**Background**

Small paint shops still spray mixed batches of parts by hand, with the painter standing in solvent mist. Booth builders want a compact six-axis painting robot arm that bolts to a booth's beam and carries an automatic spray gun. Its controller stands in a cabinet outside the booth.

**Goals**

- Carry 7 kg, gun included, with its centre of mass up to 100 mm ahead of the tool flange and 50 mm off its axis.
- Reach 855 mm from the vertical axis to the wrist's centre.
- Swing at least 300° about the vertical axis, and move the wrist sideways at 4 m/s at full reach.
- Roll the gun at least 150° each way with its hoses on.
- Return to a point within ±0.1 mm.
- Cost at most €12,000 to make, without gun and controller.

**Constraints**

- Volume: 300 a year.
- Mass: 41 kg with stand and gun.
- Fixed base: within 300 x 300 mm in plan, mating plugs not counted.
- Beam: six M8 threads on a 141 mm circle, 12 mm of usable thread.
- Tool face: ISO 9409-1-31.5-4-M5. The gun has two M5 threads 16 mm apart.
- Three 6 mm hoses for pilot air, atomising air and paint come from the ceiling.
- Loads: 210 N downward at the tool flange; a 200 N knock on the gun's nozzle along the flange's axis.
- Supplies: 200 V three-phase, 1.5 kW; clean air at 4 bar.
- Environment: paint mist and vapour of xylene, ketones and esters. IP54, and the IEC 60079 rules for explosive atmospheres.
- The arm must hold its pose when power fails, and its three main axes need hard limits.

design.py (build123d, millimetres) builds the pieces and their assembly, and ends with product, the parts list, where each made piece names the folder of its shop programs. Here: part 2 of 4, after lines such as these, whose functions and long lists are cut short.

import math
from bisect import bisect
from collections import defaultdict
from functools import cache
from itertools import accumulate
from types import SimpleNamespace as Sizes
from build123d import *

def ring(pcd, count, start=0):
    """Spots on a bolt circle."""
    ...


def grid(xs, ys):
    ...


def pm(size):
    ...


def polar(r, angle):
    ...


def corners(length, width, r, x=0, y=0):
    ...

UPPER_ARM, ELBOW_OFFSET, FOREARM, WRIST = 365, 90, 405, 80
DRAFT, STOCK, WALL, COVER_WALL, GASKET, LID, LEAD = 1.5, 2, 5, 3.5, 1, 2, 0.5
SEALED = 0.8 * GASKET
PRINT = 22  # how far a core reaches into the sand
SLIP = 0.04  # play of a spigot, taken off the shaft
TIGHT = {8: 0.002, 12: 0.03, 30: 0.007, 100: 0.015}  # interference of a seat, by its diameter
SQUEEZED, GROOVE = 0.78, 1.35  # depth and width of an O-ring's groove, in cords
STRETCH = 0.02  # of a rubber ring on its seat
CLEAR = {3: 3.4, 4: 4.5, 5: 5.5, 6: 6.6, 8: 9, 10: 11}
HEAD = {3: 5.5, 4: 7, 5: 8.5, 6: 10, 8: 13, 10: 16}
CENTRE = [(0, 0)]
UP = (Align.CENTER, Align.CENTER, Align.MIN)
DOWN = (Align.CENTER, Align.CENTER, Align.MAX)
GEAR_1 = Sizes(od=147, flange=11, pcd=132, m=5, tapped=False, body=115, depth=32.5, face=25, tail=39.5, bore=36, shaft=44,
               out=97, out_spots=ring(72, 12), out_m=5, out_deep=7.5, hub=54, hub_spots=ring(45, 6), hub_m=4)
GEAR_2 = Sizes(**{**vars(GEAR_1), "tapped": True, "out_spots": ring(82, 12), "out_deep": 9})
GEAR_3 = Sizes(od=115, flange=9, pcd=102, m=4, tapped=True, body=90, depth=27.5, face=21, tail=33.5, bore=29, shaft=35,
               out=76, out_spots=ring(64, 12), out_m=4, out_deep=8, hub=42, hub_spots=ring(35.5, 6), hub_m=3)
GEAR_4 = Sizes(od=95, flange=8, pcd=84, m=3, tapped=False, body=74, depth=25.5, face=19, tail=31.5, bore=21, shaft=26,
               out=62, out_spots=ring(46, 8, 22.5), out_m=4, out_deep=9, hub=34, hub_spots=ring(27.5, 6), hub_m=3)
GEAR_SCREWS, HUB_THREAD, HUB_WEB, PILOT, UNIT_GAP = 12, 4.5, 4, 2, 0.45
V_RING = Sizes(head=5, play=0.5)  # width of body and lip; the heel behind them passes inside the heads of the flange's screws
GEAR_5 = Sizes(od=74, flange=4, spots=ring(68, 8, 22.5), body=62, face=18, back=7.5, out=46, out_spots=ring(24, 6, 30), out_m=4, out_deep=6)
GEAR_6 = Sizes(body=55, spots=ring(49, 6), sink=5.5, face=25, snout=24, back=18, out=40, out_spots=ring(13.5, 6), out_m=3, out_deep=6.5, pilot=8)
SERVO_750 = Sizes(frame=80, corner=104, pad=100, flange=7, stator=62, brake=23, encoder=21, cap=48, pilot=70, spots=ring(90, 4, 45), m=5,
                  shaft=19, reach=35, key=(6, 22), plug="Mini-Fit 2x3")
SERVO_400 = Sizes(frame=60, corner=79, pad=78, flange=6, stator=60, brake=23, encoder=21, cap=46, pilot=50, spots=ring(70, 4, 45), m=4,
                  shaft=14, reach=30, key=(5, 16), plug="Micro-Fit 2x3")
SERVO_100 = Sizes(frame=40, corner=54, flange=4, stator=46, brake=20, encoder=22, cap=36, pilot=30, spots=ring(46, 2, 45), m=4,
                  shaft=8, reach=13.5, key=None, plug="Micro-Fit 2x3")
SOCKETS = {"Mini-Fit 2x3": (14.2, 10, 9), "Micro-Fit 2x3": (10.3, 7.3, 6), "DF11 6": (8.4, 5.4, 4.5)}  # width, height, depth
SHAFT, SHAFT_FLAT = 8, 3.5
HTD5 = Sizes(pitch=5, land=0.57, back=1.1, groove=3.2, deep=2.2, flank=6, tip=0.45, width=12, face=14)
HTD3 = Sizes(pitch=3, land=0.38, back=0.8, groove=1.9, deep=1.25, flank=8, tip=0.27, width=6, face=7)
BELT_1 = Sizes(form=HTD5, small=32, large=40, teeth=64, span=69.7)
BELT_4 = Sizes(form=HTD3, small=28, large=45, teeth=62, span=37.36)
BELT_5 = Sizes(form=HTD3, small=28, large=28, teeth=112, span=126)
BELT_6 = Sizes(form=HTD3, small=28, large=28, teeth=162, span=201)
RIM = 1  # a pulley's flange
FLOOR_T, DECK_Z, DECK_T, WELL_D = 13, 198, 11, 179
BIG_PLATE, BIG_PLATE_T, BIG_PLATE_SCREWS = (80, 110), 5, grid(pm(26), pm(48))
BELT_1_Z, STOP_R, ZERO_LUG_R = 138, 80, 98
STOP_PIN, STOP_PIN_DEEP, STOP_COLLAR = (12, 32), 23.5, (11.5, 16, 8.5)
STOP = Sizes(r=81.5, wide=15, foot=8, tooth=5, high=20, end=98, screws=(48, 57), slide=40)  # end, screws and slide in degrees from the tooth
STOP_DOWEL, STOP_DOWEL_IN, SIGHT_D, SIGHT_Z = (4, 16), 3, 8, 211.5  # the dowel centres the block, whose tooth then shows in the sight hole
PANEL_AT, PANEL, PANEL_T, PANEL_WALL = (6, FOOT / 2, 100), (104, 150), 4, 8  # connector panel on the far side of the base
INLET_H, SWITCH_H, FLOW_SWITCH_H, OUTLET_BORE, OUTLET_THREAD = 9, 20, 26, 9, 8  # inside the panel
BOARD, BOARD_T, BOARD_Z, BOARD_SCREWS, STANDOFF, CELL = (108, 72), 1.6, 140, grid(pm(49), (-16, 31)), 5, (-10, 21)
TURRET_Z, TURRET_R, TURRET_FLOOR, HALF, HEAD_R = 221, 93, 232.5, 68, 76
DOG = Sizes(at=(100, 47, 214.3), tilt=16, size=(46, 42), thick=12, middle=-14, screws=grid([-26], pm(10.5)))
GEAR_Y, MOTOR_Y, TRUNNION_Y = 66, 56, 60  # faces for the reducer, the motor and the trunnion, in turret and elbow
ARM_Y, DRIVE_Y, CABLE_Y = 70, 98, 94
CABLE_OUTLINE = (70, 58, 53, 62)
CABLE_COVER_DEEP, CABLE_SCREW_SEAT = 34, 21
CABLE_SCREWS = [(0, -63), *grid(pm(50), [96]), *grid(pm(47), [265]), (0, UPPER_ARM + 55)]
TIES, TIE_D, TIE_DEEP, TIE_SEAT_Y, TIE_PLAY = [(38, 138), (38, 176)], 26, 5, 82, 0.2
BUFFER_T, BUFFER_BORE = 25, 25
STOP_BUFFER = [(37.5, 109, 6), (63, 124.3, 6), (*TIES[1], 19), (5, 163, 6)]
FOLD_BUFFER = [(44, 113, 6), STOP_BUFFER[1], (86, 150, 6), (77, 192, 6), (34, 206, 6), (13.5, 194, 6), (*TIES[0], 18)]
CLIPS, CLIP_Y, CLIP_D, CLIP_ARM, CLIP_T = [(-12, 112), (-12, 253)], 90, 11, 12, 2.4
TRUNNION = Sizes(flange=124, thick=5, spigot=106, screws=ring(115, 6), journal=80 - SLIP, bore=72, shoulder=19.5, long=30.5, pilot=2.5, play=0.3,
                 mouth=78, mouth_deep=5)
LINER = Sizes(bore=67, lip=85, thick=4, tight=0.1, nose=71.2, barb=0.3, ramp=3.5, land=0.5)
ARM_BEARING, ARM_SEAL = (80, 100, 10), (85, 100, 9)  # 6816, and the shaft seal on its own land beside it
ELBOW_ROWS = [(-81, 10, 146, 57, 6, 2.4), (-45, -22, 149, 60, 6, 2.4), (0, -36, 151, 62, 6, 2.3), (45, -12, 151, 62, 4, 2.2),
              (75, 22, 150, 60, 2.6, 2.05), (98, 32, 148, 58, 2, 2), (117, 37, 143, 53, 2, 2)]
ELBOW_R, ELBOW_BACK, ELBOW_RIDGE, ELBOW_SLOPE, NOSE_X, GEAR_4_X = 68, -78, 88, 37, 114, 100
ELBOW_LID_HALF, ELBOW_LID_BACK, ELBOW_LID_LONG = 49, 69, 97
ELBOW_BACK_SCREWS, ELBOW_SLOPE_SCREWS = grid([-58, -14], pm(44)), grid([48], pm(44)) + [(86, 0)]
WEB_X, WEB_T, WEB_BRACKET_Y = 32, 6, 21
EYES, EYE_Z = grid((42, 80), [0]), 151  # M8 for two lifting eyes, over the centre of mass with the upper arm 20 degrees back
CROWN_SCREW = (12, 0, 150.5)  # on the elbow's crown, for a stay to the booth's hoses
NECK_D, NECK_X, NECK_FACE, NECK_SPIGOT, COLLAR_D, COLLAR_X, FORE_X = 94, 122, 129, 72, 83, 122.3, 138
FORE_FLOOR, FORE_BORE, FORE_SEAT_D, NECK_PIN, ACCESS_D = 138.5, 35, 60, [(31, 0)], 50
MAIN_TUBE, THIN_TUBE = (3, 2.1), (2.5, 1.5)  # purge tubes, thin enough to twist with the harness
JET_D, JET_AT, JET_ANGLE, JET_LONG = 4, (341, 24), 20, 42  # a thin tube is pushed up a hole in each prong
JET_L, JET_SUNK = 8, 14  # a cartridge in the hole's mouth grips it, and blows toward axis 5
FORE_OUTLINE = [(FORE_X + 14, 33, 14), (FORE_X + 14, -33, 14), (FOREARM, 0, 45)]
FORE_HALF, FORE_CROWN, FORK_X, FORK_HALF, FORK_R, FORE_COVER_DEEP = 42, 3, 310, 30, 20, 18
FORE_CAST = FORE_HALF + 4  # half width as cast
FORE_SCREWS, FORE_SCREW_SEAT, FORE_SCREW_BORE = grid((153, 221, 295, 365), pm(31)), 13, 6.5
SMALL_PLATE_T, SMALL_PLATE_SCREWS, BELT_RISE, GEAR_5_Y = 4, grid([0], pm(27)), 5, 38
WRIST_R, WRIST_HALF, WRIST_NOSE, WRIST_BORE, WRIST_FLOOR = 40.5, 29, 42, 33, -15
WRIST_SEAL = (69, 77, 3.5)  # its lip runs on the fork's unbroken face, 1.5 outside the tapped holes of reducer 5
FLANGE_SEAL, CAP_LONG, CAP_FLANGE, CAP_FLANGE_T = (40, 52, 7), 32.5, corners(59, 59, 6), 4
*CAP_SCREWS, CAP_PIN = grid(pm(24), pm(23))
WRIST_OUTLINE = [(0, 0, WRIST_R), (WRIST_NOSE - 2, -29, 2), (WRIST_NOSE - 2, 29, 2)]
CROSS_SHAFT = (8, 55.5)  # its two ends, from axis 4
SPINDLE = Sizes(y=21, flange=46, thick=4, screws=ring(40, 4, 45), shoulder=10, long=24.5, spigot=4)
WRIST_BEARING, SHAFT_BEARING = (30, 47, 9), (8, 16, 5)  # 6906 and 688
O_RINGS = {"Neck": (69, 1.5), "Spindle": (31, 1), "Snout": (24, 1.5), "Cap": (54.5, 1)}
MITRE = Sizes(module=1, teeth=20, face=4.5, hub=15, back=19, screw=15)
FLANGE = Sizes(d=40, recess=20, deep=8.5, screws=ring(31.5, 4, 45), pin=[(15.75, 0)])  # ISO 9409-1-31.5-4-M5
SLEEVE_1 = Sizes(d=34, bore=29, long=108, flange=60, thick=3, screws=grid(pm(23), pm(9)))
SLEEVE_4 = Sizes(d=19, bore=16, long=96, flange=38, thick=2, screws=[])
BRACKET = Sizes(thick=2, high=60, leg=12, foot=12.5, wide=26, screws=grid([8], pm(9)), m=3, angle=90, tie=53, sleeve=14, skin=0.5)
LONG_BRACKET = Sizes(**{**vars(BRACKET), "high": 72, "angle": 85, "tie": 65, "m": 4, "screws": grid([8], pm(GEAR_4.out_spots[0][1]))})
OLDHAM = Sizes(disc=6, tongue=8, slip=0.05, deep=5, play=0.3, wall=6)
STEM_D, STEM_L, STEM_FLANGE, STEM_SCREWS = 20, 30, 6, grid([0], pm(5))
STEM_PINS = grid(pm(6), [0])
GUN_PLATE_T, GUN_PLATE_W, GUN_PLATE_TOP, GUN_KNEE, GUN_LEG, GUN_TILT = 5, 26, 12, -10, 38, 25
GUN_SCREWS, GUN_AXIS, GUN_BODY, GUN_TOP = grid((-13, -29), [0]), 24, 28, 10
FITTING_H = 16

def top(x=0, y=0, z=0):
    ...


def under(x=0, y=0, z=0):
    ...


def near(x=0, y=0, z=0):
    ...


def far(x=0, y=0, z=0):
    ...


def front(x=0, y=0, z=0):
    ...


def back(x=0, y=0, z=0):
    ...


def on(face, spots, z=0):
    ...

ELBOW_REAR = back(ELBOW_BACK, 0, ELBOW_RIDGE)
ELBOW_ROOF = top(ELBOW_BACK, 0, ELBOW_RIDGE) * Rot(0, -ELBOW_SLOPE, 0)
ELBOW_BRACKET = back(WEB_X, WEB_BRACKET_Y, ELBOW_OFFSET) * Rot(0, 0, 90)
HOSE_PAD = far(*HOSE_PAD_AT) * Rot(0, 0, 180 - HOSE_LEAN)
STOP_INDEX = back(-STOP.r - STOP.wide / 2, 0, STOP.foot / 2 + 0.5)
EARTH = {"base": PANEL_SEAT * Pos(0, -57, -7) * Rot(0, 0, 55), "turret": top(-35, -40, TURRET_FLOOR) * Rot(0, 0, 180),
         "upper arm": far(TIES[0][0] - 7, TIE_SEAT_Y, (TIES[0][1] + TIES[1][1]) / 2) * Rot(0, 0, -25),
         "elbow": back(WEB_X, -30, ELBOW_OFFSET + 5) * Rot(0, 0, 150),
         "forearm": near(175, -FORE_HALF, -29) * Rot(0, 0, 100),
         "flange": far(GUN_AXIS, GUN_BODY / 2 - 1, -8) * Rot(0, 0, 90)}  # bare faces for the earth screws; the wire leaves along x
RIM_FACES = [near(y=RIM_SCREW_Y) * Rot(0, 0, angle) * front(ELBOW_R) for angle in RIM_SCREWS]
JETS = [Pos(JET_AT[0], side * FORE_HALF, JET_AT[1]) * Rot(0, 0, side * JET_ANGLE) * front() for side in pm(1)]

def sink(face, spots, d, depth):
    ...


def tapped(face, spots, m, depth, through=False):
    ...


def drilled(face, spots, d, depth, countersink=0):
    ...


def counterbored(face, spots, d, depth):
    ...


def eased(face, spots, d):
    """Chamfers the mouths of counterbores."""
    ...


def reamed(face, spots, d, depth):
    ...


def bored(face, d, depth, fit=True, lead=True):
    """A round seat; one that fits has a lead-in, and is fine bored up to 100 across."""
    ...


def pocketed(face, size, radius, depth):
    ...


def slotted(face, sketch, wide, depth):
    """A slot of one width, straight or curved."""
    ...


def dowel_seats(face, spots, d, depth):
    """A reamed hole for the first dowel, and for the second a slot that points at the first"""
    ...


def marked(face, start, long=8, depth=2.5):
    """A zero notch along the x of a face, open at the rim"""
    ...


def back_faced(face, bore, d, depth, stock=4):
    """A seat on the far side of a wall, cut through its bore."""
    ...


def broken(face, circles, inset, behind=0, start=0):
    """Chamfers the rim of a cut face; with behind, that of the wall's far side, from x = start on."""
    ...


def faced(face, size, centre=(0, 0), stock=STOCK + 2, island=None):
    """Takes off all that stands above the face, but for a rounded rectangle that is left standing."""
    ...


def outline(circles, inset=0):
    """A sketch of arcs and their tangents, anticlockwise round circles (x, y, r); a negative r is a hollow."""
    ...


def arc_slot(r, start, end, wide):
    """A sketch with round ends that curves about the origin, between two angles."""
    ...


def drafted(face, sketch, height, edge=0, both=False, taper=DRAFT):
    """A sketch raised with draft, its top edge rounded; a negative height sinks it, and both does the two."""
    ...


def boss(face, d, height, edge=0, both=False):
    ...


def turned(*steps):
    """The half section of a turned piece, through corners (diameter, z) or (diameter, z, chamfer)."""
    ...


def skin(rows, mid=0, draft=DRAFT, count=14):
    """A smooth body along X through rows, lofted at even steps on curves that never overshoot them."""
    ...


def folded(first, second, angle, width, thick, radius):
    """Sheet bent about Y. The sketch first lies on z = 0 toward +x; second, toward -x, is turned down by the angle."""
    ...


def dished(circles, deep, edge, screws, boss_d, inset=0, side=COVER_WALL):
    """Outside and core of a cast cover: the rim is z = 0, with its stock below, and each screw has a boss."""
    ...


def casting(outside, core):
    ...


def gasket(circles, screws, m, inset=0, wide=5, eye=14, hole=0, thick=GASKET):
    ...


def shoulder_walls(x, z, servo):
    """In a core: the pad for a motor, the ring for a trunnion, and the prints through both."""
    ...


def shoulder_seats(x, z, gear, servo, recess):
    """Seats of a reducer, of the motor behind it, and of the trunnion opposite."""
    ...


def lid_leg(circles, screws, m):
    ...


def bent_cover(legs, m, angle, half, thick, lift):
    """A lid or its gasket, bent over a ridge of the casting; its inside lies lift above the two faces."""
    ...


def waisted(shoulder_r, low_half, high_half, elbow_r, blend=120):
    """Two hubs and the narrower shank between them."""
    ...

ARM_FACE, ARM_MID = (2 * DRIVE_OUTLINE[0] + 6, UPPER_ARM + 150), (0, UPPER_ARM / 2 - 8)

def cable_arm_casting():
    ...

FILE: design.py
def make_cable_arm():
    with BuildPart() as arm:
        casting(*cable_arm_casting())
        faced(far(y=CABLE_Y), ARM_FACE, ARM_MID)
        tapped(far(y=CABLE_Y), CABLE_SCREWS, 4, 11)
        for x, z in CLIPS:
            counterbored(far(x, CLIP_Y + 2, z), CENTRE, 16, 2)
            tapped(far(x, CLIP_Y, z), CENTRE, 4, 10)
        for x, z in TIES:
            counterbored(far(x, TIE_SEAT_Y + 2, z), CENTRE, 16, 2)
            drilled(far(x, TIE_SEAT_Y, z), CENTRE, CLEAR[8], TIE_SEAT_Y - ARM_Y)
            bored(near(x, ARM_Y, z), TIE_D + TIE_PLAY, TIE_DEEP)  # the bearings place this member, not the ties
        counterbored(EARTH["upper arm"] * Pos(0, 0, 2), CENTRE, 36, 2)
        tapped(EARTH["upper arm"], CENTRE, 4, 7)
        for z in (0, UPPER_ARM):  # seal and bearing, against a shoulder
            bored(near(0, ARM_Y, z), ARM_BEARING[1] - 4, CABLE_Y - ARM_Y + 0.5, fit=False)
            bored(near(0, ARM_Y, z), ARM_BEARING[1] - TIGHT[ARM_BEARING[1]], 2 * ARM_BEARING[2])
    return arm.part


@cache
def cable_cover_casting():
    return dished(waisted(*CABLE_OUTLINE), CABLE_COVER_DEEP, 18, CABLE_SCREWS, 12)


def make_cable_cover():
    with BuildPart() as cover:
        casting(*cable_cover_casting())
        faced(under() * Rot(0, 0, 180), ARM_FACE, ARM_MID)
        counterbored(top(z=CABLE_COVER_DEEP), CABLE_SCREWS, 8, CABLE_COVER_DEEP - CABLE_SCREW_SEAT)
        drilled(top(z=CABLE_SCREW_SEAT), CABLE_SCREWS, CLEAR[4], CABLE_SCREW_SEAT)
    return cover.part


def make_cable_gasket():
    return gasket(waisted(*CABLE_OUTLINE), CABLE_SCREWS, 4)


# ---------------------------------------------------------------- Elbow
def roof_cut(face, height, taper=0):
    """All that lies more than height above a face; with taper it has a ridge along the parting."""
    fall = 100 * math.tan(math.radians(taper))
    ridge = [(0, -100, height - fall), (0, 0, height), (0, 100, height - fall), (0, 100, 150), (0, -100, 150)]
    add(face * Pos(-200, 0) * Solid.extrude(Face(Wire.make_polygon(ridge)), (400, 0, 0)), mode=Mode.SUBTRACT)


@cache
def elbow_outside():
    with BuildPart() as body:
        add(skin(ELBOW_ROWS, ELBOW_OFFSET))
        roof_cut(ELBOW_ROOF, 3, 1.1)
        roof_cut(ELBOW_REAR, 2.6, 1.1)
        roof_cut(front(NOSE_X), 2.6, 1.1)
        add(boss(near(), 2 * ELBOW_R + 3, HALF + STOCK, 3, both=True))
        add(boss(HOSE_PAD * Pos(0, 0, -22), 14, 22 + STOCK))
        for x, _ in EYES:
            add(drafted(near(), outline(corners(22, 8, 3, x, EYE_Z + STOCK - 4)), 11, 2, both=True))
    return body.part


@cache
def elbow_core():
    rows = [(x, low + WALL + 1, high - WALL, half - WALL, *n) for x, low, high, half, *n in ELBOW_ROWS]
    mouth = [(face * Pos(x, 0, z)).position for face, x, z in ((ELBOW_ROOF, 60, -14), (ELBOW_ROOF, 60, PRINT - 12), (ELBOW_REAR, 5, PRINT - 12),
                                                               (ELBOW_REAR, -49, PRINT - 12), (ELBOW_REAR, -49, -14))]
    with BuildPart() as core:
        add(skin(rows, ELBOW_OFFSET))
        roof_cut(ELBOW_ROOF, -7)
        roof_cut(ELBOW_REAR, -7)
        roof_cut(front(GEAR_4_X), -10)
        add(boss(near(), 2 * (ELBOW_R - WALL) + 3, HALF - WALL, 3, both=True))
        add(drafted(near(), outline([(p.X, p.Z, 12) for p in mouth]), 39, 9, both=True))
        with Locations((WEB_X + (WEB_T - STOCK) / 2, 0, 40)):  # web for the motor of axis 4, with a window for its belt
            Box(WEB_T + STOCK, 140, 120, align=UP, mode=Mode.SUBTRACT)
        extrude(back(WEB_X, 0, ELBOW_OFFSET) * outline([(0, 0, 24), (-BELT_4.span - 10, 0, 19)]), 10, both=True)
        for x, y in EYES:
            add(boss(under(x, y, EYE_Z), 20, 22, 3), mode=Mode.SUBTRACT)
        shoulder_walls(0, 0, SERVO_400)
        add(boss(front(GEAR_4_X - 12, 0, ELBOW_OFFSET), GEAR_4.body - 2 * STOCK, NOSE_X - GEAR_4_X + 14 + PRINT))
    return core.part


def make_elbow():
    with BuildPart() as elbow:
        casting(elbow_outside(), elbow_core())
        # Axis 3
        for side in (near(y=-HALF), far(y=HALF)):
            faced(side, (2 * ELBOW_R + 4, 2 * ELBOW_R + 4))
        shoulder_seats(0, 0, GEAR_3, SERVO_400, TRUNNION.flange + 1)
        marked(near(y=-HALF), ELBOW_R - 8, 10)
        for face in RIM_FACES:
            tapped(face, CENTRE, 4, ELBOW_R - TRUNNION.flange / 2, through=True)
        # Axis 4
        nose, seat = front(NOSE_X, 0, ELBOW_OFFSET), front(GEAR_4_X, 0, ELBOW_OFFSET)
        faced(nose, (114, 114))
        bored(nose, GEAR_4.od + 1, NOSE_X - GEAR_4_X, fit=False)
        bored(seat, GEAR_4.body, 11)
        tapped(seat, ring(GEAR_4.pcd, GEAR_SCREWS), 3, 11)
        marked(nose * Rot(0, 0, 180), GEAR_4.od / 2 + 2)
        # Lid faces, and the web behind them
        faced(ELBOW_REAR, (94, 124), (-37, 0))
        pocketed(back(WEB_X - 3, 0, 69), (76, 72), 11, 3)
        tapped(back(WEB_X, 0, ELBOW_OFFSET - BELT_4.span), SMALL_PLATE_SCREWS, 4, WEB_T, through=True)
        tapped(ELBOW_BRACKET, BRACKET.screws, 3, WEB_T, through=True)
        tapped(EARTH["elbow"], CENTRE, 4, WEB_T, through=True)
        tapped(ELBOW_REAR, ELBOW_BACK_SCREWS, 3, 7, through=True)
        faced(ELBOW_ROOF, (124, 128), (54, 0))
        tapped(ELBOW_ROOF, ELBOW_SLOPE_SCREWS, 3, 7, through=True)
        counterbored(HOSE_PAD * Pos(0, 0, 3), CENTRE, 15, 3)
        tapped(HOSE_PAD, CENTRE, 4, 7)
        faced(top(z=EYE_Z), (70, 30), ((EYES[0][0] + EYES[1][0]) / 2, 0))
        tapped(top(z=EYE_Z), EYES, 8, 13)
        counterbored(top(*CROWN_SCREW) * Pos(0, 0, 1), CENTRE, 10, 1)
        tapped(top(*CROWN_SCREW), CENTRE, 4, 7, through=True)
    return elbow.part


def elbow_cover(thick, lift):
    half = ELBOW_LID_HALF
    roof = [(ELBOW_LID_LONG - half, 0, half), (-10, half - 5, 5), (-10, 5 - half, 5)]
    rear = corners(2 * ELBOW_LID_BACK, 2 * half, 10)
    return bent_cover([(roof, ELBOW_SLOPE_SCREWS), (rear, ELBOW_BACK_SCREWS)], 3, 90 - ELBOW_SLOPE, half, thick, lift)


def make_elbow_lid():
    return elbow_cover(LID, SEALED)


def make_elbow_gasket():
    return elbow_cover(GASKET, 0)


# ---------------------------------------------------------------- Forearm and wrist
def fore_fall(y):
    """How far the forearm's crowned skin has fallen away, at y from its middle."""
    return FORE_CROWN * (y / FORE_CAST) ** 2


@cache
def forearm_outside():
    wide = FORE_CAST
    with BuildPart() as body:
        add(Solid.make_loft([near(y=wide * k / 3) * outline(FORE_OUTLINE, fore_fall(wide * k / 3)).outer_wire() for k in range(-3, 4)]))
        add(drafted(top(), outline(corners(400, 2 * wide - 2, 2, FORE_X + 202)), 50, both=True, taper=1.1), mode=Mode.INTERSECT)
        add(drafted(top(), outline(corners(200, 2 * FORK_HALF - 5, 18, FORK_X + 103)), 50, both=True, taper=-1.1), mode=Mode.SUBTRACT)
        with Locations(front(COLLAR_X - 3)):
            Cylinder(COLLAR_D / 2, FORE_X - COLLAR_X + 12, align=UP)
        roof_cut(back(COLLAR_X) * Rot(0, 0, 90), 2.6, 1.1)
    return body.part


@cache
def forearm_core():
    start, end = FORE_X + 8, FORK_X - WALL
    with BuildPart() as core:
        add(drafted(near(), outline([(start + 8, 33.5, 8), (start + 8, -33.5, 8), (end - 8, -32.5, 8), (end - 8, 32.5, 8)]), FORE_HALF - 6, 4, both=True))
        add(drafted(top(), outline(corners(end - start - 12, 2 * (FORE_HALF + PRINT), 5, (start + end) / 2 + 4)), 22.5, 3, both=True))
        add(boss(back(start + 2), FORE_SEAT_D + 4, start + 2 - FORE_FLOOR - STOCK, 2))
        add(boss(front(COLLAR_X), FORE_BORE - 2 * STOCK, start - COLLAR_X))
        add(boss(back(NECK_FACE - STOCK), NECK_SPIGOT - 3 * STOCK, NECK_FACE - COLLAR_X + PRINT))
    return core.part


def make_forearm():
    with BuildPart() as fork:
        casting(forearm_outside(), forearm_core())
        # Cover faces, with the screws of the motor plates
        sides = (near(y=-FORE_HALF), far(y=FORE_HALF) * Rot(0, 0, 180))
        for side, belt in zip(sides, (BELT_5, BELT_6)):
            faced(side, (FOREARM - FORE_X + 50, 100), ((FOREARM + FORE_X + 50) / 2, 0), stock=5)
            broken(side, FORE_OUTLINE, fore_fall(FORE_HALF))
            tapped(side, FORE_SCREWS, 3, 7.5)
            tapped(side * Pos(FOREARM - belt.span, 0), SMALL_PLATE_SCREWS, 4, 6, through=True)
        tapped(EARTH["forearm"], CENTRE, 4, 6, through=True)
        # Fork, with reducer 5 in one prong and a bearing in the other
        pocketed(top(FORK_X + 85, 0, 48), (170, 2 * FORK_HALF), FORK_R, 49)
        pocketed(under(FORK_X + 85, 0, -48), (170, 2 * FORK_HALF), FORK_R, 48)
        for side in sides:
            broken(side, FORE_OUTLINE, fore_fall(FORK_HALF), FORE_HALF - FORK_HALF, FORK_X + FORK_R + 1)
        bored(near(FOREARM, -FORE_HALF), GEAR_5.od + 1, FORE_HALF - GEAR_5_Y, fit=False)
        bored(near(FOREARM, -GEAR_5_Y), GEAR_5.body, GEAR_5_Y - FORK_HALF + 3)
        tapped(near(FOREARM, -GEAR_5_Y), GEAR_5.spots, 3, GEAR_5_Y - FORK_HALF, through=True)
        bored(near(FOREARM, FORK_HALF - 3), WRIST_BEARING[1], FORE_HALF - FORK_HALF + 4, lead=False)
        bored(far(FOREARM, FORE_HALF), WRIST_BEARING[1] + 0.4, 2 * LEAD)
        marked(top(FOREARM, -FORK_HALF, FORE_OUTLINE[2][2] - 1) * Rot(0, 0, 90), -6)
        # Collar and floor, clamped to the neck by the reducer's bolt ring; a driver reaches it through the root of the fork
        faced(back(COLLAR_X), (COLLAR_D + 4, COLLAR_D + 4))
        bored(back(COLLAR_X), NECK_SPIGOT, NECK_FACE - COLLAR_X)
        bored(back(NECK_FACE), FORE_BORE, FORE_FLOOR + STOCK + 0.5 - NECK_FACE, fit=False)
        back_faced(back(NECK_FACE), FORE_BORE, FORE_SEAT_D, FORE_FLOOR - NECK_FACE)
        drilled(back(NECK_FACE), GEAR_4.out_spots, CLEAR[4], FORE_FLOOR - NECK_FACE)
        reamed(back(NECK_FACE), NECK_PIN, 4, 6.5)
        counterbored(front(FORK_X + 8), CENTRE, ACCESS_D, 8 + WALL + 2)
        for side, jet in zip((near, far), JETS):
            counterbored(side(JET_AT[0] - 1, jet.position.Y, JET_AT[1]), CENTRE, 14, 5.5)
            reamed(jet, CENTRE, JET_D, JET_LONG)
    return fork.part


@cache
def forearm_cover_casting():
    return dished(FORE_OUTLINE, FORE_COVER_DEEP, 8.5, FORE_SCREWS, 9, FORE_CROWN, side=4.2)


def make_forearm_cover():
    with BuildPart() as cover:
        casting(*forearm_cover_casting())
        faced(under(), (FOREARM - FORE_X + 50, 94), ((FOREARM + FORE_X + 46) / 2, 0))
        broken(under(), FORE_OUTLINE, FORE_CROWN)
        counterbored(top(z=FORE_COVER_DEEP), FORE_SCREWS, FORE_SCREW_BORE, FORE_COVER_DEEP - FORE_SCREW_SEAT)
        eased(top(z=FORE_COVER_DEEP), FORE_SCREWS, FORE_SCREW_BORE)
        drilled(top(z=FORE_SCREW_SEAT), FORE_SCREWS, CLEAR[3], FORE_SCREW_SEAT)
    return cover.part


def make_forearm_gasket():
    return gasket(FORE_OUTLINE, FORE_SCREWS, 3, FORE_CROWN, wide=4, eye=18.5)


def make_wrist_body():
    with BuildPart() as body:
        with BuildSketch(Plane.XZ):
            add(outline(WRIST_OUTLINE))
        extrude(amount=WRIST_HALF, both=True)
        chamfer(body.faces().filter_by(Axis.Y).edges(), LEAD)
        for side in (near(y=-WRIST_HALF), far(y=WRIST_HALF)):
            bored(side, *WRIST_SEAL[1:])
        marked(top(0, -WRIST_HALF, WRIST_R) * Rot(0, 0, 90), 5, depth=1.5)
        # Toward reducer 5
        seat = GEAR_5_Y - GEAR_5.face
        bored(near(y=-WRIST_HALF), GEAR_5.body + 1, WRIST_HALF - seat - 1.5, fit=False)
        bored(near(y=-seat - 1.5), GEAR_5.out, 1.5)
        drilled(near(y=-seat), GEAR_5.out_spots, CLEAR[4], seat + WRIST_FLOOR + 1)
        # Gear room, closed by the spindle
        bored(far(y=WRIST_HALF), SPINDLE.flange + 1, WRIST_HALF - SPINDLE.y, fit=False)
        bored(far(y=SPINDLE.y), WRIST_BORE, SPINDLE.y - WRIST_FLOOR)
        tapped(far(y=SPINDLE.y), SPINDLE.screws, 3, 7.5)
        # Toward reducer 6
        cord = O_RINGS["Snout"][1]
        bored(front(WRIST_NOSE), GEAR_6.snout + 2 * GROOVE * cord, SQUEEZED * cord, fit=False)
        bored(front(WRIST_NOSE - SQUEEZED * cord), GEAR_6.snout, WRIST_NOSE - 8)
        tapped(front(WRIST_NOSE), GEAR_6.spots, 3, 7.5)
        tapped(front(WRIST_NOSE), CAP_SCREWS, 3, 7)
        reamed(front(WRIST_NOSE), [CAP_PIN], 3, 6)
    return body.part


# ---------------------------------------------------------------- Turned pieces of the joints
def o_ring_groove(d, z, cord):
    """Corners of the groove in a spigot that enters a bore of d."""
    root, (low, high) = d - 2 * SQUEEZED * cord, (z + side for side in pm(GROOVE * cord / 2))
    return (d - SLIP, low), (root, low), (root, high), (d - SLIP, high)


def make_trunnion():
    """Carries the cable-side member at axes 2 and 3. It is set true to the reducer's axis within its spigot's play before it is tightened,
    and the bearing floats 0.5 each way between its shoulder and the liner's lip"""
    t, land = TRUNNION, ARM_SEAL[0]
    with BuildPart() as trunnion:
        revolve(turned((t.mouth, -t.pilot), (t.spigot - t.play, -t.pilot, LEAD), (t.spigot - t.play, 0), (t.flange, 0, LEAD), (t.flange, t.thick, LEAD),
                       (land, t.thick, 1), (land, t.shoulder, 1), (t.journal, t.shoulder), (t.journal, t.long, 0.8), (t.bore, t.long, LEAD), (t.bore, t.mouth_deep - t.pilot)))
        drilled(top(z=t.thick), t.screws, CLEAR[4], t.thick)
    return trunnion.part


def make_trunnion_liner():
    """The harness slides on it, through the trunnion and round its outer end. Its barb snaps into the trunnion's coned inner mouth"""
    t, d, lip = TRUNNION, TRUNNION.bore + LINER.tight, TRUNNION.long + LINER.thick
    barb, catch = d + 2 * LINER.barb, LINER.ramp + LINER.land - t.pilot
    with BuildPart() as liner:
        revolve(turned((LINER.bore, -t.pilot, 1.5), (LINER.nose, -t.pilot), (barb, catch - LINER.land), (barb, catch), (d, catch),
                       (d, t.long), (LINER.lip, t.long), (LINER.lip, lip, 2), (LINER.bore, lip, 2.5)))
    return liner.part


def key_top(servo):
    return servo.shaft / 2 + servo.key[0] / 2 - 0.5


def oldham_sizes(gear, servo):
    """Diameter, and the middle of the slider from the reducer's outer end."""
    shaft_end = gear.tail + gear.face + GEAR_Y - MOTOR_Y - servo.reach
    return servo.shaft + 2 * OLDHAM.wall, shaft_end - 1 - OLDHAM.deep - OLDHAM.play - OLDHAM.disc / 2


def cross_slot(face, d, y, wide, depth):
    slotted(face, outline([(x, y, wide / 2) for x in pm(d / 2 + 1)]), wide, depth)


def coupling(gear, servo):
    """The Oldham coupling's outer half, bolted to the reducer's input"""
    d, middle = oldham_sizes(gear, servo)
    long = middle - OLDHAM.disc / 2 - OLDHAM.play
    with BuildPart() as hub:
        revolve(turned((servo.shaft, -HUB_WEB, LEAD), (gear.hub, -HUB_WEB, LEAD), (gear.hub, 0, LEAD), (gear.bore - SLIP, 0), (gear.bore - SLIP, 6, LEAD),
                       (d, 6, LEAD), (d, long, LEAD), (servo.shaft, long, LEAD)))
        cross_slot(top(z=long), d, 0, OLDHAM.tongue, OLDHAM.deep)
        drilled(under(z=-HUB_WEB), gear.hub_spots, CLEAR[gear.hub_m], HUB_WEB)
    return hub.part


def hub_screw(servo):
    return far(0, servo.shaft / 2 + OLDHAM.wall, servo.reach - servo.key[1] / 2)


def motor_hub(servo):
    """The inner half, keyed to the motor's shaft and locked by a set screw; z = 0 is the motor's flange"""
    d, start, end = servo.shaft + 2 * OLDHAM.wall, GEAR_Y - MOTOR_Y, servo.reach + 1 + OLDHAM.deep
    with BuildPart() as hub:
        revolve(turned((servo.shaft, start, LEAD), (d, start, LEAD), (d, end, LEAD), (servo.shaft, end, LEAD)))
        Box(key_top(servo) + 0.3, servo.key[0], end, align=(Align.MIN, Align.CENTER, Align.MIN), mode=Mode.SUBTRACT)
        cross_slot(top(z=end) * Rot(0, 0, 90), d, 0, OLDHAM.tongue, OLDHAM.deep)
        tapped(hub_screw(servo), CENTRE, 5, OLDHAM.wall + 1, through=True)
    return hub.part


def slider(servo):
    """Its crossed tongues slide in the slots of hub and coupling, and let the two shafts lie 0.2 apart"""
    o, d = OLDHAM, servo.shaft + 2 * OLDHAM.wall
    half = o.disc / 2 + o.deep
    with BuildPart() as cross:
        revolve(turned((0, -half), (d, -half, 1), (d, half, 1), (0, half)))
        for face in (under(z=-half), top(z=half) * Rot(0, 0, 90)):
            for y in pm((o.tongue - o.slip) / 2 + 7):
                cross_slot(face, d, y, 14, o.deep)
    return cross.part


def make_shoulder_coupling():
    return coupling(GEAR_2, SERVO_750)


def make_shoulder_hub():
    return motor_hub(SERVO_750)


def make_shoulder_slider():
    return slider(SERVO_750)


def make_elbow_coupling():
    return coupling(GEAR_3, SERVO_400)


def make_elbow_hub():
    return motor_hub(SERVO_400)


def make_elbow_slider():
    return slider(SERVO_400)


def pulley_d(form, teeth):
    return teeth * form.pitch / math.pi - 2 * form.land


def groove_wall(form, teeth):
    """One HTD groove on the x axis, from land to land: a round root, two flanks that lean open, and a radius at each tip."""
    r, root, tip = pulley_d(form, teeth) / 2, form.groove / 2, form.tip
    along, across = Vector(polar(1, form.flank)), Vector(polar(1, form.flank + 90))
    foot = Vector(r - form.deep + root, 0) + across * root
    beside = foot + across * tip
    centre = beside + along * (math.sqrt((r - tip) ** 2 - beside.dot(across) ** 2) - beside.dot(along))
    out = centre.normalized()
    left = [centre + out * tip, centre + (out - across).normalized() * tip, centre - across * tip, foot]
    right = [Vector(p.X, -p.Y) for p in left[::-1]]
    return [Edge.make_three_point_arc(*left[:3]), Edge.make_line(*left[2:]), Edge.make_three_point_arc(foot, (r - form.deep, 0), right[0]),
            Edge.make_line(*right[:2]), Edge.make_three_point_arc(*right[1:])]


def grooves(form, teeth):
    wall = groove_wall(form, teeth)
    start, end = wall[0] @ 0, wall[-1] @ 1
    with BuildSketch() as gaps:
        with PolarLocations(0, teeth):
            add(Face(Wire([*wall, *Wire.make_polygon([end, end * 1.05, start * 1.05, start], close=False).edges()])))
    return gaps.sketch


def hollow_pulley(gear, belt, long, flanged=False):
    """A cup on the reducer's input with teeth round its mouth; the cable sleeve passes through"""
    d, neck = pulley_d(belt.form, belt.large), long - belt.form.face
    cup = gear.hub + 3.6
    root = [(cup, neck - RIM), (d + 3, neck - RIM), (d + 3, neck, 0.3), (d, neck)] if flanged else [(cup, neck), (d, neck, 0.3)]
    with BuildPart() as pulley:
        revolve(turned((gear.hub, -PILOT, 0.3), (cup, -PILOT, 0.3), *root, (d, long, 0.3),
                       (gear.hub - 0.5, long, 0.3), (gear.hub - 0.5, HUB_WEB), (gear.bore, HUB_WEB), (gear.bore, 0), (gear.hub, 0)))
        extrude(Pos(0, 0, neck) * grooves(belt.form, belt.large), belt.form.face, mode=Mode.SUBTRACT)
        drilled(under(), gear.hub_spots, CLEAR[gear.hub_m], HUB_WEB)
    return pulley.part


def make_base_pulley():
    return hollow_pulley(GEAR_1, BELT_1, DECK_Z - GEAR_1.tail - BELT_1_Z + HTD5.face / 2)


def make_elbow_pulley():
    return hollow_pulley(GEAR_4, BELT_4, GEAR_4_X - GEAR_4.tail - WEB_X - BELT_RISE + HTD3.face / 2, flanged=True)


def sleeve(s):
    """Keeps the harness off the fast hollow shaft"""
    with BuildPart() as tube:
        revolve(turned((s.bore, -s.long, 0.6), (s.d - SLIP, -s.long, 0.4), (s.d - SLIP, 0), (s.flange, 0), (s.flange, s.thick, 0.3), (s.bore, s.thick, 1)))
        if s.screws:
            drilled(top(z=s.thick), s.screws, CLEAR[3], s.thick)
    return tube.part


def make_base_sleeve():
    return sleeve(SLEEVE_1)


def make_elbow_sleeve():
    return sleeve(SLEEVE_4)

def make_stop_block():
    """The collared pin under the turret passes over its foot and meets its tooth at 172 degrees each way. A soft dowel through the base's zero lug fixes
    its place, and four screws clamp it with 9 kN of friction, against 3.8 kN from the drive. A crash shears the dowel, and the block slides up to 57 mm
    in its slots: that takes 510 J, against 230 J at full speed and load and 210 J more if the drive pushed all the way. The controller then stays locked
    until the screws are eased through the turret's keyhole, the pin has pushed the tooth back to the sight hole, and the dowel is driven on"""
    s, cutter = STOP, 22
    flank = math.degrees((s.tooth + cutter) / 2 / s.r)
    with BuildPart() as block:
        extrude(arc_slot(s.r, 180 - s.end, 180 + s.end, s.wide), s.high)
        for side in pm(1):
            slotted(top(z=s.high), arc_slot(s.r, 180 + side * flank, 180 + side * s.end, cutter), cutter, s.high - s.foot)
        for side in pm(1):
            slotted(top(z=s.foot), arc_slot(s.r, 180 + side * (s.screws[0] - s.slide), 180 + side * (s.screws[1] + s.slide), CLEAR[6]), CLEAR[6], s.foot)
        drilled(STOP_INDEX, CENTRE, STOP_DOWEL[0] + 0.1, s.wide + 0.5)
    return block.part


def make_stop_collar():
    return make_ring(*STOP_COLLAR)


def make_stop_dog():
    """Hangs from the turret's nose and meets the upper arm's buffers at 137 degrees forward"""
    with BuildPart() as dog:
        extrude(outline(corners(*DOG.size, 11, DOG.middle)[1:3] + corners(*DOG.size, 3, DOG.middle)[::-3]), DOG.thick)
        drilled(top(z=DOG.thick), DOG.screws, CLEAR[8], DOG.thick, countersink=18.2)
    return dog.part


def make_arm_tie():
    """Joins the two members of the upper arm and carries the buffers"""
    half = ARM_Y + TIE_DEEP
    with BuildPart() as tie:
        revolve(turned((0, -half), (TIE_D - SLIP, -half, LEAD), (TIE_D - SLIP, half, LEAD), (0, half)))
        for end in (top(z=half), under(z=-half)):
            tapped(end, CENTRE, 8, 21)
    return tie.part


def buffer(circles):
    with BuildPart() as pad:
        with BuildSketch():
            add(outline(circles))
            with Locations(*TIES):
                Circle(BUFFER_BORE / 2, mode=Mode.SUBTRACT)
        extrude(amount=BUFFER_T)
    return pad.part


def make_stop_buffer():
    """Stops axis 2 on the turret's back at -102 degrees and on the stop dog at 137"""
    return buffer(STOP_BUFFER)


def make_fold_buffer():
    """Stops axis 3 on the elbow's top at -121 degrees and under the forearm at 168, and also meets the stop dog"""
    return buffer(FOLD_BUFFER)


def make_neck():
    """Centres the forearm on reducer 4, and is clamped between the two."""
    seat, recess = GEAR_4_X + GEAR_4.face, NECK_FACE - SLEEVE_4.thick
    with BuildPart() as neck:
        revolve(turned((GEAR_4.out, seat - PILOT, LEAD), (NECK_D, seat - PILOT, 1), (NECK_D, NECK_X, LEAD), (NECK_SPIGOT - SLIP, NECK_X),
                       *o_ring_groove(NECK_SPIGOT, (NECK_X + NECK_FACE) / 2, O_RINGS["Neck"][1]), (NECK_SPIGOT - SLIP, NECK_FACE, LEAD),
                       (SLEEVE_4.flange + 0.5, NECK_FACE, 0.3), (SLEEVE_4.flange + 0.5, recess), (SLEEVE_4.d, recess, LEAD), (SLEEVE_4.d, seat + 2),
                       (GEAR_4.shaft + 3, seat + 2), (GEAR_4.shaft + 3, seat), (GEAR_4.out, seat)))
        drilled(top(z=NECK_FACE), GEAR_4.out_spots, CLEAR[4], NECK_FACE - seat)
        reamed(top(z=NECK_FACE) * Rot(0, 0, 180), NECK_PIN, 4, 6)
        marked(top(z=NECK_X) * Rot(0, 0, 180), NECK_D / 2 - 3, depth=NECK_X - seat + PILOT)
    return neck.part


def make_wrist_spindle():
    """Journal of axis 5 outside, housing of the cross shaft inside, whose bearings slide into H6 seats"""
    s, (journal, _, wide), (_, seat, deep) = SPINDLE, WRIST_BEARING, SHAFT_BEARING
    journal, groove = journal + TIGHT[journal], s.shoulder + wide
    with BuildPart() as spindle:
        revolve(turned((seat, -s.spigot, 0.3), (WRIST_BORE - SLIP, -s.spigot, LEAD), *o_ring_groove(WRIST_BORE, -s.spigot / 2, O_RINGS["Spindle"][1]),
                       (WRIST_BORE - SLIP, 0), (s.flange, 0, 0.3), (s.flange, s.thick, 0.3),
                       (journal + 3, s.thick), (journal + 3, s.shoulder), (journal, s.shoulder), (journal, groove), (28.6, groove), (28.6, groove + 1.6),
                       (journal, groove + 1.6), (journal, s.long, LEAD), (seat, s.long, 0.3), (seat, s.long - deep), (seat - 2, s.long - deep),
                       (seat - 2, deep - PILOT), (seat, deep - PILOT)))
        drilled(under(), s.screws, CLEAR[3], s.thick)
    return spindle.part


def make_wrist_cap():
    """Covers reducer 6 and holds the seal that runs on the tool flange. It slides onto the reducer over an O-ring,
    and its square flange is screwed and dowelled to the wrist's nose."""
    d, bore, end, (_, seal, wide) = 2 * WRIST_HALF, GEAR_6.body + SLIP, GEAR_6.face - 0.8, FLANGE_SEAL
    rebate, blank = GEAR_6.body + 2 * SQUEEZED * O_RINGS["Cap"][1], 79
    with BuildPart() as cap:
        revolve(turned((rebate, 0, 0.3), (blank, 0), (blank, CAP_FLANGE_T), (d, CAP_FLANGE_T), (d, CAP_LONG, 1), (seal, CAP_LONG, LEAD), (seal, CAP_LONG - wide),
                       (seal - 6, CAP_LONG - wide), (seal - 6, end), (bore, end), (bore, 2, 0.3), (rebate, 2)))
        extrude(outline(CAP_FLANGE), CAP_LONG, mode=Mode.INTERSECT)
        drilled(under(), [(x, -y) for x, y in CAP_SCREWS], CLEAR[3], CAP_FLANGE_T)
        reamed(under(*CAP_PIN), CENTRE, 3, CAP_FLANGE_T)
        marked(top(z=CAP_LONG) * Rot(0, 0, 180), d / 2 - 1.8)
    return cap.part


def make_cross_shaft():
    """Takes the drive of axis 6 along axis 5 to the greased mitre gears; a flat at each end for the set screws"""
    start, end = CROSS_SHAFT
    with BuildPart() as shaft:
        revolve(turned((0, start), (SHAFT + TIGHT[SHAFT], start, LEAD), (SHAFT + TIGHT[SHAFT], end, LEAD), (0, end)))
        for z in CROSS_SHAFT:
            faced(front(SHAFT_FLAT, 0, z), (19, 10), stock=1)
    return shaft.part


def make_tool_flange():
    """ISO 9409-1-31.5-4-M5."""
    thick = WRIST - WRIST_NOSE - GEAR_6.face
    with BuildPart() as flange:
        revolve(turned((0, -PILOT), (GEAR_6.pilot - SLIP, -PILOT, 0.3), (GEAR_6.pilot - SLIP, 0), (FLANGE.d, 0, LEAD), (FLANGE.d, thick, LEAD), (0, thick)))
        bored(top(z=thick), FLANGE.recess, FLANGE.deep)
        drilled(top(z=thick - FLANGE.deep), GEAR_6.out_spots, CLEAR[3], thick - FLANGE.deep)
        tapped(top(z=thick), FLANGE.screws, 5, thick, through=True)
        reamed(top(z=thick), FLANGE.pin, 5, thick)
        marked(top(z=thick) * Rot(0, 0, 180), FLANGE.d / 2 - 2.5)
    return flange.part


# ---------------------------------------------------------------- Plates, brackets and the board
def make_base_motor_plate():
    """Its slots set the belt's tension"""
    with BuildPart() as plate:
        with BuildSketch():
            RectangleRounded(*BIG_PLATE, 11)
            Circle(SERVO_750.pilot / 2 + 0.1, mode=Mode.SUBTRACT)
            with Locations(*BIG_PLATE_SCREWS):
                SlotCenterToCenter(3, CLEAR[5], mode=Mode.SUBTRACT)
        extrude(amount=BIG_PLATE_T)
        tapped(top(z=BIG_PLATE_T), SERVO_750.spots, 5, BIG_PLATE_T, through=True)
    return plate.part


def make_small_motor_plate():
    """For axes 4, 5 and 6"""
    with BuildPart() as plate:
        with BuildSketch() as plan:
            Rectangle(SERVO_100.frame + 1, SERVO_100.frame + 2)
            Rectangle(12, 2 * SMALL_PLATE_SCREWS[1][1] + 12)
            fillet(plan.vertices(), 2)
            Circle(SERVO_100.pilot / 2 + 0.1, mode=Mode.SUBTRACT)
            with Locations(*SMALL_PLATE_SCREWS):
                SlotCenterToCenter(2, CLEAR[4], mode=Mode.SUBTRACT)
        extrude(amount=SMALL_PLATE_T)
        tapped(top(z=SMALL_PLATE_T), SERVO_100.spots, 4, SMALL_PLATE_T, through=True)
    return plate.part


def tie_bracket(b):
    """The bundle lies along its leg, tied at the notches. The foot's underside is z = 0 and the leg points down."""
    with BuildSketch() as foot:
        Rectangle(8, b.leg)
        with Locations((b.foot - b.thick, 0)):
            RectangleRounded(b.foot - 4, b.wide, 2, align=(Align.MAX, Align.CENTER))
        with Locations(*[(x - b.thick, y) for x, y in b.screws]):
            Circle(CLEAR[b.m] / 2, mode=Mode.SUBTRACT)
    with BuildSketch() as leg:
        RectangleRounded(2 * (b.high - b.thick), b.leg, 2)
        with Locations(*grid([b.thick - b.tie], pm(b.leg / 2))):
            Circle(2, mode=Mode.SUBTRACT)
    return folded(foot.face(), leg.face(), b.angle, b.leg, b.thick, b.thick)


def make_cable_bracket():
    return tie_bracket(BRACKET)


def make_forearm_bracket():
    return tie_bracket(LONG_BRACKET)


def make_encoder_board():
    """Feeds the six encoders and keeps their count by a cell"""
    with BuildPart() as board:
        with BuildSketch():
            Rectangle(*BOARD)
            with Locations(*BOARD_SCREWS):
                Circle(1.6, mode=Mode.SUBTRACT)
            with Locations(*[(CELL[0] + x, CELL[1]) for x in pm(8.5)]):  # pegs of the cell's holder
                Circle(1.6, mode=Mode.SUBTRACT)
        extrude(amount=BOARD_T)
    return board.part


# ---------------------------------------------------------------- Gun mount
def make_gun_stem():
    """Mates with ISO 9409-1-31.5-4-M5."""
    with BuildPart() as stem:
        revolve(turned((0, -3), (FLANGE.recess - SLIP, -3, LEAD), (FLANGE.recess - SLIP, 0), (FLANGE.d + 2, 0, LEAD), (FLANGE.d + 2, STEM_FLANGE, LEAD),
                       (STEM_D, STEM_FLANGE, LEAD), (STEM_D, STEM_L, LEAD), (0, STEM_L)))
        drilled(under(), FLANGE.screws, CLEAR[5], STEM_FLANGE)
        reamed(under(), FLANGE.pin, 5, STEM_FLANGE)
        tapped(top(z=STEM_L), STEM_SCREWS, 4, 10)
        reamed(top(z=STEM_L), STEM_PINS, 3, 7)
    return stem.part


def make_gun_bracket():
    """Screwed and dowelled to the stem, through holes and a slot that are cut after bending."""
    head = outline(corners(2 * (GUN_PLATE_TOP - GUN_KNEE), GUN_PLATE_W, 6))
    leg = lid_leg(corners(2 * GUN_LEG, GUN_PLATE_W, 8), GUN_SCREWS, 5)
    with BuildPart() as plate:
        add(folded(head, leg, GUN_TILT, GUN_PLATE_W, GUN_PLATE_T, GUN_PLATE_T))
        drilled(top(-GUN_KNEE, 0, GUN_PLATE_T), STEM_SCREWS, CLEAR[4], GUN_PLATE_T)
        dowel_seats(top(-GUN_KNEE, 0, GUN_PLATE_T), STEM_PINS, 3, GUN_PLATE_T + LEAD)
    return plate.part


# ---------------------------------------------------------------- Bought units
def disc(d, start, end, mode=Mode.ADD):
    with Locations((0, 0, start)):
        Cylinder(d / 2, end - start, align=UP, mode=mode)


def make_ring(bore, d, wide):
    with BuildPart() as hoop:
        disc(d, 0, wide)
        Hole(bore / 2)
    return hoop.part


def make_reducer_housing(g):
    with BuildPart() as case:
        disc(g.body, -g.depth, g.face - 1)
        chamfer(case.edges().filter_by(GeomType.CIRCLE), 0.8)
        disc(g.od, 0, g.flange)
        disc(g.body + 1, g.face - PILOT - 1, g.face, Mode.SUBTRACT)
        sink(top(z=g.flange), ring(g.pcd, GEAR_SCREWS), g.m if g.tapped else CLEAR[g.m], g.flange)
        sink(under(z=-g.depth), ring(0.86 * g.body, 6, 30), 0.07 * g.body, 2)
        disc(g.out + 2 * UNIT_GAP, 2, g.face, Mode.SUBTRACT)  # the output turns in here, on crossed rollers
        Hole(g.shaft / 2 + UNIT_GAP)
    return case.part


def make_reducer_output(g):
    with BuildPart() as output:
        disc(g.out - SLIP, 2.3, g.face)
        chamfer(output.edges().filter_by(GeomType.CIRCLE), LEAD)
        sink(top(z=g.face), g.out_spots, g.out_m, g.out_deep)
        Hole(g.shaft / 2 + UNIT_GAP)
    return output.part


def make_wave_generator(g):
    with BuildPart() as shaft:
        disc(g.shaft, -g.tail, g.face + 1)
        disc(g.hub - SLIP, -g.tail, -g.depth - 0.4)
        sink(under(z=-g.tail), g.hub_spots, g.hub_m, HUB_THREAD)
        Hole(g.bore / 2)
    return shaft.part


def make_pitch_housing():
    g = GEAR_5
    with BuildPart() as case:
        disc(g.body - SLIP, -g.flange, g.face - 2)
        disc(g.body - 2, -g.back, -g.flange)
        disc(g.od, -g.flange, 0)
        sink(top(), g.spots, CLEAR[3], g.flange)
        disc(g.out + 2 * UNIT_GAP, 6, g.face, Mode.SUBTRACT)
        Hole(SHAFT / 2 + 0.1)
    return case.part


def make_roll_housing():
    g = GEAR_6
    with BuildPart() as case:
        disc(g.body, 0, g.face - 1)
        chamfer(case.edges().filter_by(GeomType.CIRCLE), LEAD)
        disc(g.snout - SLIP, -g.back, 0)
        sink(top(z=g.face), g.spots, CLEAR[3], g.face)
        sink(top(z=g.face - 1), g.spots, 6.4, g.sink)
        disc(g.out + 2 * UNIT_GAP, 12, g.face, Mode.SUBTRACT)
        Hole(SHAFT / 2 + 0.1)
    return case.part


def make_flat_output(g, start):
    with BuildPart() as output:
        disc(g.out - SLIP, start + 0.3, g.face)
        chamfer(output.edges().filter_by(GeomType.CIRCLE), 0.3)
        sink(top(z=g.face), g.out_spots, g.out_m, g.out_deep)
        if g is GEAR_6:
            sink(top(z=g.face), CENTRE, g.pilot, PILOT + 0.5)
            sink(top(z=g.face), FLANGE.pin, 5, 5)
    return output.part


def shaft_flat(start, end):
    with Locations((SHAFT_FLAT, 0, start)):
        Box(2, SHAFT, end - start, align=(Align.MIN, Align.CENTER, Align.MIN), mode=Mode.SUBTRACT)


def make_input_shaft(start, end):
    with BuildPart() as shaft:
        disc(SHAFT, start, end)
        shaft_flat(start, start + 9.5)
    return shaft.part


def servo_ports(s):
    """Mouths of the power and brake socket, and of the encoder's; both face +x."""
    return front(s.frame / 2, 0, -s.stator - s.brake / 2), front(s.cap / 2 + 2, 0, -s.stator - s.brake - 7)


def servo_frame(s, start, end):
    with BuildSketch(Plane.XY.offset(start)) as frame:
        Rectangle(s.frame, s.frame)
        Circle(s.corner / 2 - 1.5, mode=Mode.INTERSECT)
    extrude(frame.sketch, end - start)


def servo_flutes(s, start, depth):
    reach = math.hypot(*s.spots[0])
    sink(top(z=start), ring(2 * reach + 4, 4, 45), HEAD[s.m] + 6, depth)


def socket_mouth(port, kind):
    wide, high, deep = SOCKETS[kind]
    with Locations(port):
        Box(high, wide, deep, align=DOWN, mode=Mode.SUBTRACT)


def make_servo_stator(s):
    with BuildPart() as stator:
        servo_frame(s, -s.stator, 0)
        disc(s.pilot - SLIP, 0, 2.5)
        servo_flutes(s, -s.flange, s.stator)
        sink(top(), s.spots, CLEAR[s.m], s.flange)
        Hole(s.shaft / 2 + 0.1)
        disc(s.frame / 2 + 0.8, 7.8 - s.stator, -9.8, Mode.SUBTRACT)
    return stator.part


def make_servo_rotor(s):
    with BuildPart() as rotor:
        disc(s.shaft, -s.stator - s.brake - 4, s.reach)
        chamfer(rotor.edges().filter_by(GeomType.CIRCLE), 0.3)
        disc(s.frame / 2, 8 - s.stator, -10)  # magnets
        if s.key:
            extrude(key_seat(s) * key_outline(s), s.key[0], mode=Mode.SUBTRACT)
        else:
            shaft_flat(SMALL_PLATE_T, s.reach)
    return rotor.part


def make_servo_brake(s):
    with BuildPart() as brake:
        servo_frame(s, -s.stator - s.brake, -s.stator)
        servo_flutes(s, -s.stator, s.brake)
        Hole(s.shaft / 2 + 0.1)
        socket_mouth(servo_ports(s)[0], s.plug)
    return brake.part


def make_servo_encoder(s):
    start, port = -s.stator - s.brake, servo_ports(s)[1]
    with BuildPart() as encoder:
        disc(s.cap, start - s.encoder, start)
        fillet(encoder.edges().sort_by(Axis.Z)[0], 4)
        with Locations(port):
            Box(10, 13, 8, align=DOWN)
        socket_mouth(port, "DF11 6")
        disc(s.shaft + 0.4, start - 4.5, start, Mode.SUBTRACT)
    return encoder.part


def key_seat(s):
    return front(key_top(s) - s.key[0], 0, s.reach - 2 - s.key[1] / 2)


def key_outline(s):
    wide, long = s.key
    return outline([(x, 0, wide / 2) for x in pm((long - wide) / 2)])


def make_key(s):
    with BuildPart() as key:
        extrude(key_outline(s), s.key[0])
    return key.part


def make_motor_pulley(belt, servo, m, flanges=2):
    form, d = belt.form, pulley_d(belt.form, belt.small)
    with BuildPart() as pulley:
        Cylinder(d / 2, form.face)
        extrude(grooves(form, belt.small), form.face / 2, both=True, mode=Mode.SUBTRACT)
        for z in (-form.face / 2 - RIM, form.face / 2)[:flanges]:
            disc(d + 4, z, z + RIM)
        Hole(servo.shaft / 2)
        if servo.key:
            Box(key_top(servo) + 0.3, servo.key[0], 30, align=(Align.MIN, Align.CENTER, Align.CENTER), mode=Mode.SUBTRACT)
        sink(front(d / 2), CENTRE, m, d / 2)
    return pulley.part


def make_belt(belt):
    """The motor's pulley turns about the origin, the driven one about x = span."""
    form = belt.form
    small, large = (n * form.pitch / math.tau for n in (belt.small, belt.large))
    loop = [(0, 0, small), (belt.span, 0, large)]
    cords = outline(loop).outer_wire()
    start = cords.param_at_point((-small, 0, 0))
    with BuildPart() as band:
        with BuildSketch():
            add(outline(loop, -form.back))
            add(outline(loop, form.land), mode=Mode.SUBTRACT)
            spots = [(start + k / belt.teeth) % 1 for k in range(belt.teeth)]
            turns = [math.degrees(math.atan2((cords % t).Y, (cords % t).X)) for t in spots]
            inward = 1 if (cords % start).Y < 0 else -1
            with Locations(*[Pos(cords @ t) * Rot(0, 0, a + 90 - 90 * inward) for t, a in zip(spots, turns)]):
                Trapezoid(form.groove - 0.1, form.land + form.deep - 0.3, 72, align=(Align.CENTER, Align.MIN))
        extrude(amount=form.width / 2, both=True)
    return band.part


def make_mitre_gear():
    """The apex of the pitch cone is the origin; the hub lies toward +z."""
    m, cone = MITRE.module, MITRE.module * MITRE.teeth / math.sqrt(2)
    flank = [(-1.6, 0.86), (-0.8, 0.88), (-0.4, 0.83), (0, 0.72), (0.5, 0.53), (1, 0.29)]  # height and half thickness, in modules
    heel = [Rot(0, 45, 0) * Pos(h * m, side * w * m, cone) for side, run in ((1, flank), (-1, flank[::-1])) for h, w in run]
    toe = 1 - MITRE.face / cone
    tooth = Solid.make_loft([Wire.make_polygon([p.position * f for p in heel]) for f in (toe + 0.01, 0.99)])
    root = (Rot(0, 45, 0) * Pos(-1.25 * m, 0, cone)).position
    with BuildPart() as gear:
        revolve(turned((SHAFT, toe * root.Z + 1), (2 * toe * root.X - 2, toe * root.Z + 1), (2 * toe * root.X, toe * root.Z), (2 * root.X, root.Z),
                       (MITRE.hub, root.Z + root.X - MITRE.hub / 2), (MITRE.hub, MITRE.back - 1), (SHAFT + 2, MITRE.back - 1), (SHAFT + 2, MITRE.back), (SHAFT, MITRE.back)))
        with PolarLocations(0, MITRE.teeth):
            add(tooth)
        sink(front(MITRE.hub / 2, 0, MITRE.screw), CENTRE, 3, MITRE.hub / 2)
    return gear.part


def v_ring_width(gear):
    """From a reducer's flange to the face of the link on its output."""
    return gear.face - PILOT - gear.flange


def make_v_ring(gear):
    """Drawn free; it is stretched over a reducer's body until its heel stands on the flange, and its lip is pressed back by the face at z = 0"""
    seat, wide = gear.body, v_ring_width(gear)
    bore, heel = (d * (1 - STRETCH) for d in (seat, gear.pcd - HEAD[gear.m] - V_RING.play))
    with BuildPart() as seal:
        revolve(turned((bore, -wide), (heel, -wide), (heel, -V_RING.head), (seat + 10, -V_RING.head), (seat + 10, -1.8), (seat + 7, -1.6),
                       (seat + 11.5, -0.3), (seat + 10, 0.7), (bore, -1.8)))
    return seal.part


def make_shaft_seal(bore, d, wide):
    with BuildPart() as seal:
        revolve(turned((bore + 2, 0), (d, 0, LEAD), (d, wide, LEAD), (d - 4, wide), (d - 4, 2), (bore + 5, 2), (bore + 4, 0.8 * wide), (bore + 2, 0.8 * wide),
                       (bore, 0.65 * wide), (bore, 0.6 * wide), (bore + 2, 0.4 * wide)))
    return seal.part


def make_face_seal():
    """Drawn free; it sits in the wrist's side below z = 0, and its lip is pressed back by the fork."""
    (bore, d, deep), lip = WRIST_SEAL, FORK_HALF - WRIST_HALF + 0.4
    with BuildPart() as seal:
        revolve(turned((bore, -deep), (d, -deep, 0.3), (d, -1.4), (bore + 3, -1.4), (d - 1, lip - 0.7), (d - 2, lip), (bore, -1.2)))
    return seal.part


def make_o_ring(bore, cord):
    with BuildPart() as seal:
        Torus((bore + cord) / 2, cord / 2)
    return seal.part


def make_end_cap():
    with BuildPart() as cap:
        revolve(turned((0, 0), (ACCESS_D, 0, 0.3), (ACCESS_D, -WALL, LEAD), (ACCESS_D - 4, -WALL), (ACCESS_D - 4, -1.5), (0, -1.5)))
    return cap.part


def make_circlip(groove, d, thick):
    with BuildPart() as clip:
        add(make_ring(groove, d, thick))
        Box(d, 4, 3 * thick, align=(Align.MIN, Align.CENTER, Align.CENTER), mode=Mode.SUBTRACT)
    return clip.part


def make_p_clip(d, m=4):
    """The screw is at the origin; the bundle runs along y."""
    wall = CLIP_T / 2
    with BuildPart() as clip:
        with BuildSketch(Plane.XZ):
            with Locations((-5, 0)):
                Rectangle(CLIP_ARM + 4, 2 * wall, align=(Align.MIN, Align.MIN))
            with Locations((CLIP_ARM, d / 2 + 1.4)):
                Circle(d / 2 + wall)
                Circle(d / 2, mode=Mode.SUBTRACT)
        extrude(amount=5, both=True)
        Hole(CLEAR[m] / 2)
    return clip.part


def make_bracket_sleeve():
    """Shrunk over the end of a cable bracket, it keeps the wires off the steel's edges."""
    b = BRACKET
    with BuildPart() as tube:
        with BuildSketch():
            RectangleRounded(b.thick + 2 * b.skin, b.leg + 2 * b.skin, b.skin)
            Rectangle(b.thick, b.leg, mode=Mode.SUBTRACT)
        extrude(amount=b.sleeve)
    return tube.part


def make_socket(s):
    """Its flange lies behind the panel on z = 0, and its mouth looks toward -z."""
    with BuildPart() as socket:
        with BuildSketch():
            RectangleRounded(s.flange, s.flange, 3)
        extrude(amount=3)
        disc(s.d, -s.front, s.back)
        disc(s.d - 4, -s.front, -4, Mode.SUBTRACT)
        with Locations(*on(top(z=-4), CENTRE + ring(s.d / 3.5, 6) + ring(s.d / 1.7, 12))):
            Cylinder(0.5, 7, align=DOWN)
        sink(top(z=3), s.screws, CLEAR[3], 3)
    return socket.part


def hexagon(across, start, end, mode=Mode.ADD):
    extrude(Pos(0, 0, start) * Face(Wire.make_polygon(ring(across / math.cos(math.pi / 6), 6))), end - start, dir=(0, 0, 1), mode=mode)


def make_standoff():
    with BuildPart() as standoff:
        hexagon(5.5, 0, STANDOFF)
        disc(3, -6, 0)
        disc(3, 0.8, STANDOFF, Mode.SUBTRACT)
    return standoff.part


def make_fitting():
    with BuildPart() as fitting:
        disc(5, -4, 0)
        hexagon(10, 0, 5)
        disc(9.6, 5, FITTING_H - 2.5)
        disc(8, FITTING_H - 2.5, FITTING_H - 1.2)
        disc(10, FITTING_H - 1.2, FITTING_H)
        disc(6, 4, FITTING_H, Mode.SUBTRACT)
        Hole(1.25)
    return fitting.part


def make_paint_fitting():
    """The hose is pushed over its nipple and held by the nut."""
    with BuildPart() as fitting:
        disc(5, -4, 0)
        hexagon(9, 0, 4)
        disc(8, 4, 7)
        hexagon(10, 7, FITTING_H - 1.5)
        disc(8.5, FITTING_H - 1.5, FITTING_H)
        disc(6, 7, FITTING_H, Mode.SUBTRACT)
        Hole(1.25)
    return fitting.part


def make_purge_inlet():
    """A bulkhead union: a 6 mm hose is pushed in outside the panel, and the purge tube inside."""
    with BuildPart() as union:
        disc(10, -PANEL_T - INLET_H, -PANEL_T)
        disc(12, -PANEL_T, 0)
        hexagon(14, 0, 5)
        disc(11, 5, FITTING_H)
        disc(6, 2, FITTING_H, Mode.SUBTRACT)
        Hole(MAIN_TUBE[0] / 2)
    return union.part


def make_purge_jet():
    with BuildPart() as jet:
        add(make_dowel(JET_D, JET_L))
        disc(THIN_TUBE[0], 0, JET_L - 3, Mode.SUBTRACT)
        Hole(THIN_TUBE[1] / 2)
    return jet.part


def make_purge_socket():
    with BuildPart() as socket:
        disc(12, -PANEL_T, 14)
        hexagon(14, 0, 4)
        disc(9, -PANEL_T - INLET_H, -PANEL_T)
        disc(9, 5, 14, Mode.SUBTRACT)
        with Locations(*on(top(z=5), ring(5, 4, 45))):
            Cylinder(0.5, 6, align=UP)
    return socket.part


def make_pressure_switch():
    """Its plus port, in its side, is open to the base; its minus port feels the booth through the stem."""
    with BuildPart() as switch:
        disc(5, -PANEL_T, 0)
        hexagon(12, 0, 4)
        disc(22, 4, SWITCH_H)
        with Locations(back(-10, 0, 14)):
            Cylinder(2.5, 6, align=UP)
        for port in (under(z=-PANEL_T), back(-16, 0, 14)):
            sink(port, CENTRE, 2, 12)
    return switch.part


def make_flow_switch():
    """It is screwed onto the relief valve's stem, so all air that leaves the arm passes through it."""
    with BuildPart() as switch:
        hexagon(20, 0, OUTLET_THREAD)
        disc(22, OUTLET_THREAD, FLOW_SWITCH_H)
        with Locations((-12, 0, FLOW_SWITCH_H)):  # reed contact
            Box(6, 10, 14, align=DOWN)
        disc(16, 0, OUTLET_THREAD + 2, Mode.SUBTRACT)
        Hole(OUTLET_BORE / 2)
    return switch.part


def make_relief_valve():
    with BuildPart() as valve:
        disc(16, -PANEL_T - OUTLET_THREAD, 0)
        hexagon(20, 0, 4)
        disc(18, 4, 14)
        disc(OUTLET_BORE, -PANEL_T - OUTLET_THREAD, 12, Mode.SUBTRACT)
        for turn in range(0, 360, 90):
            sink(Rot(0, 0, turn) * front(9, 0, 8.5), CENTRE, 5, 6)
    return valve.part
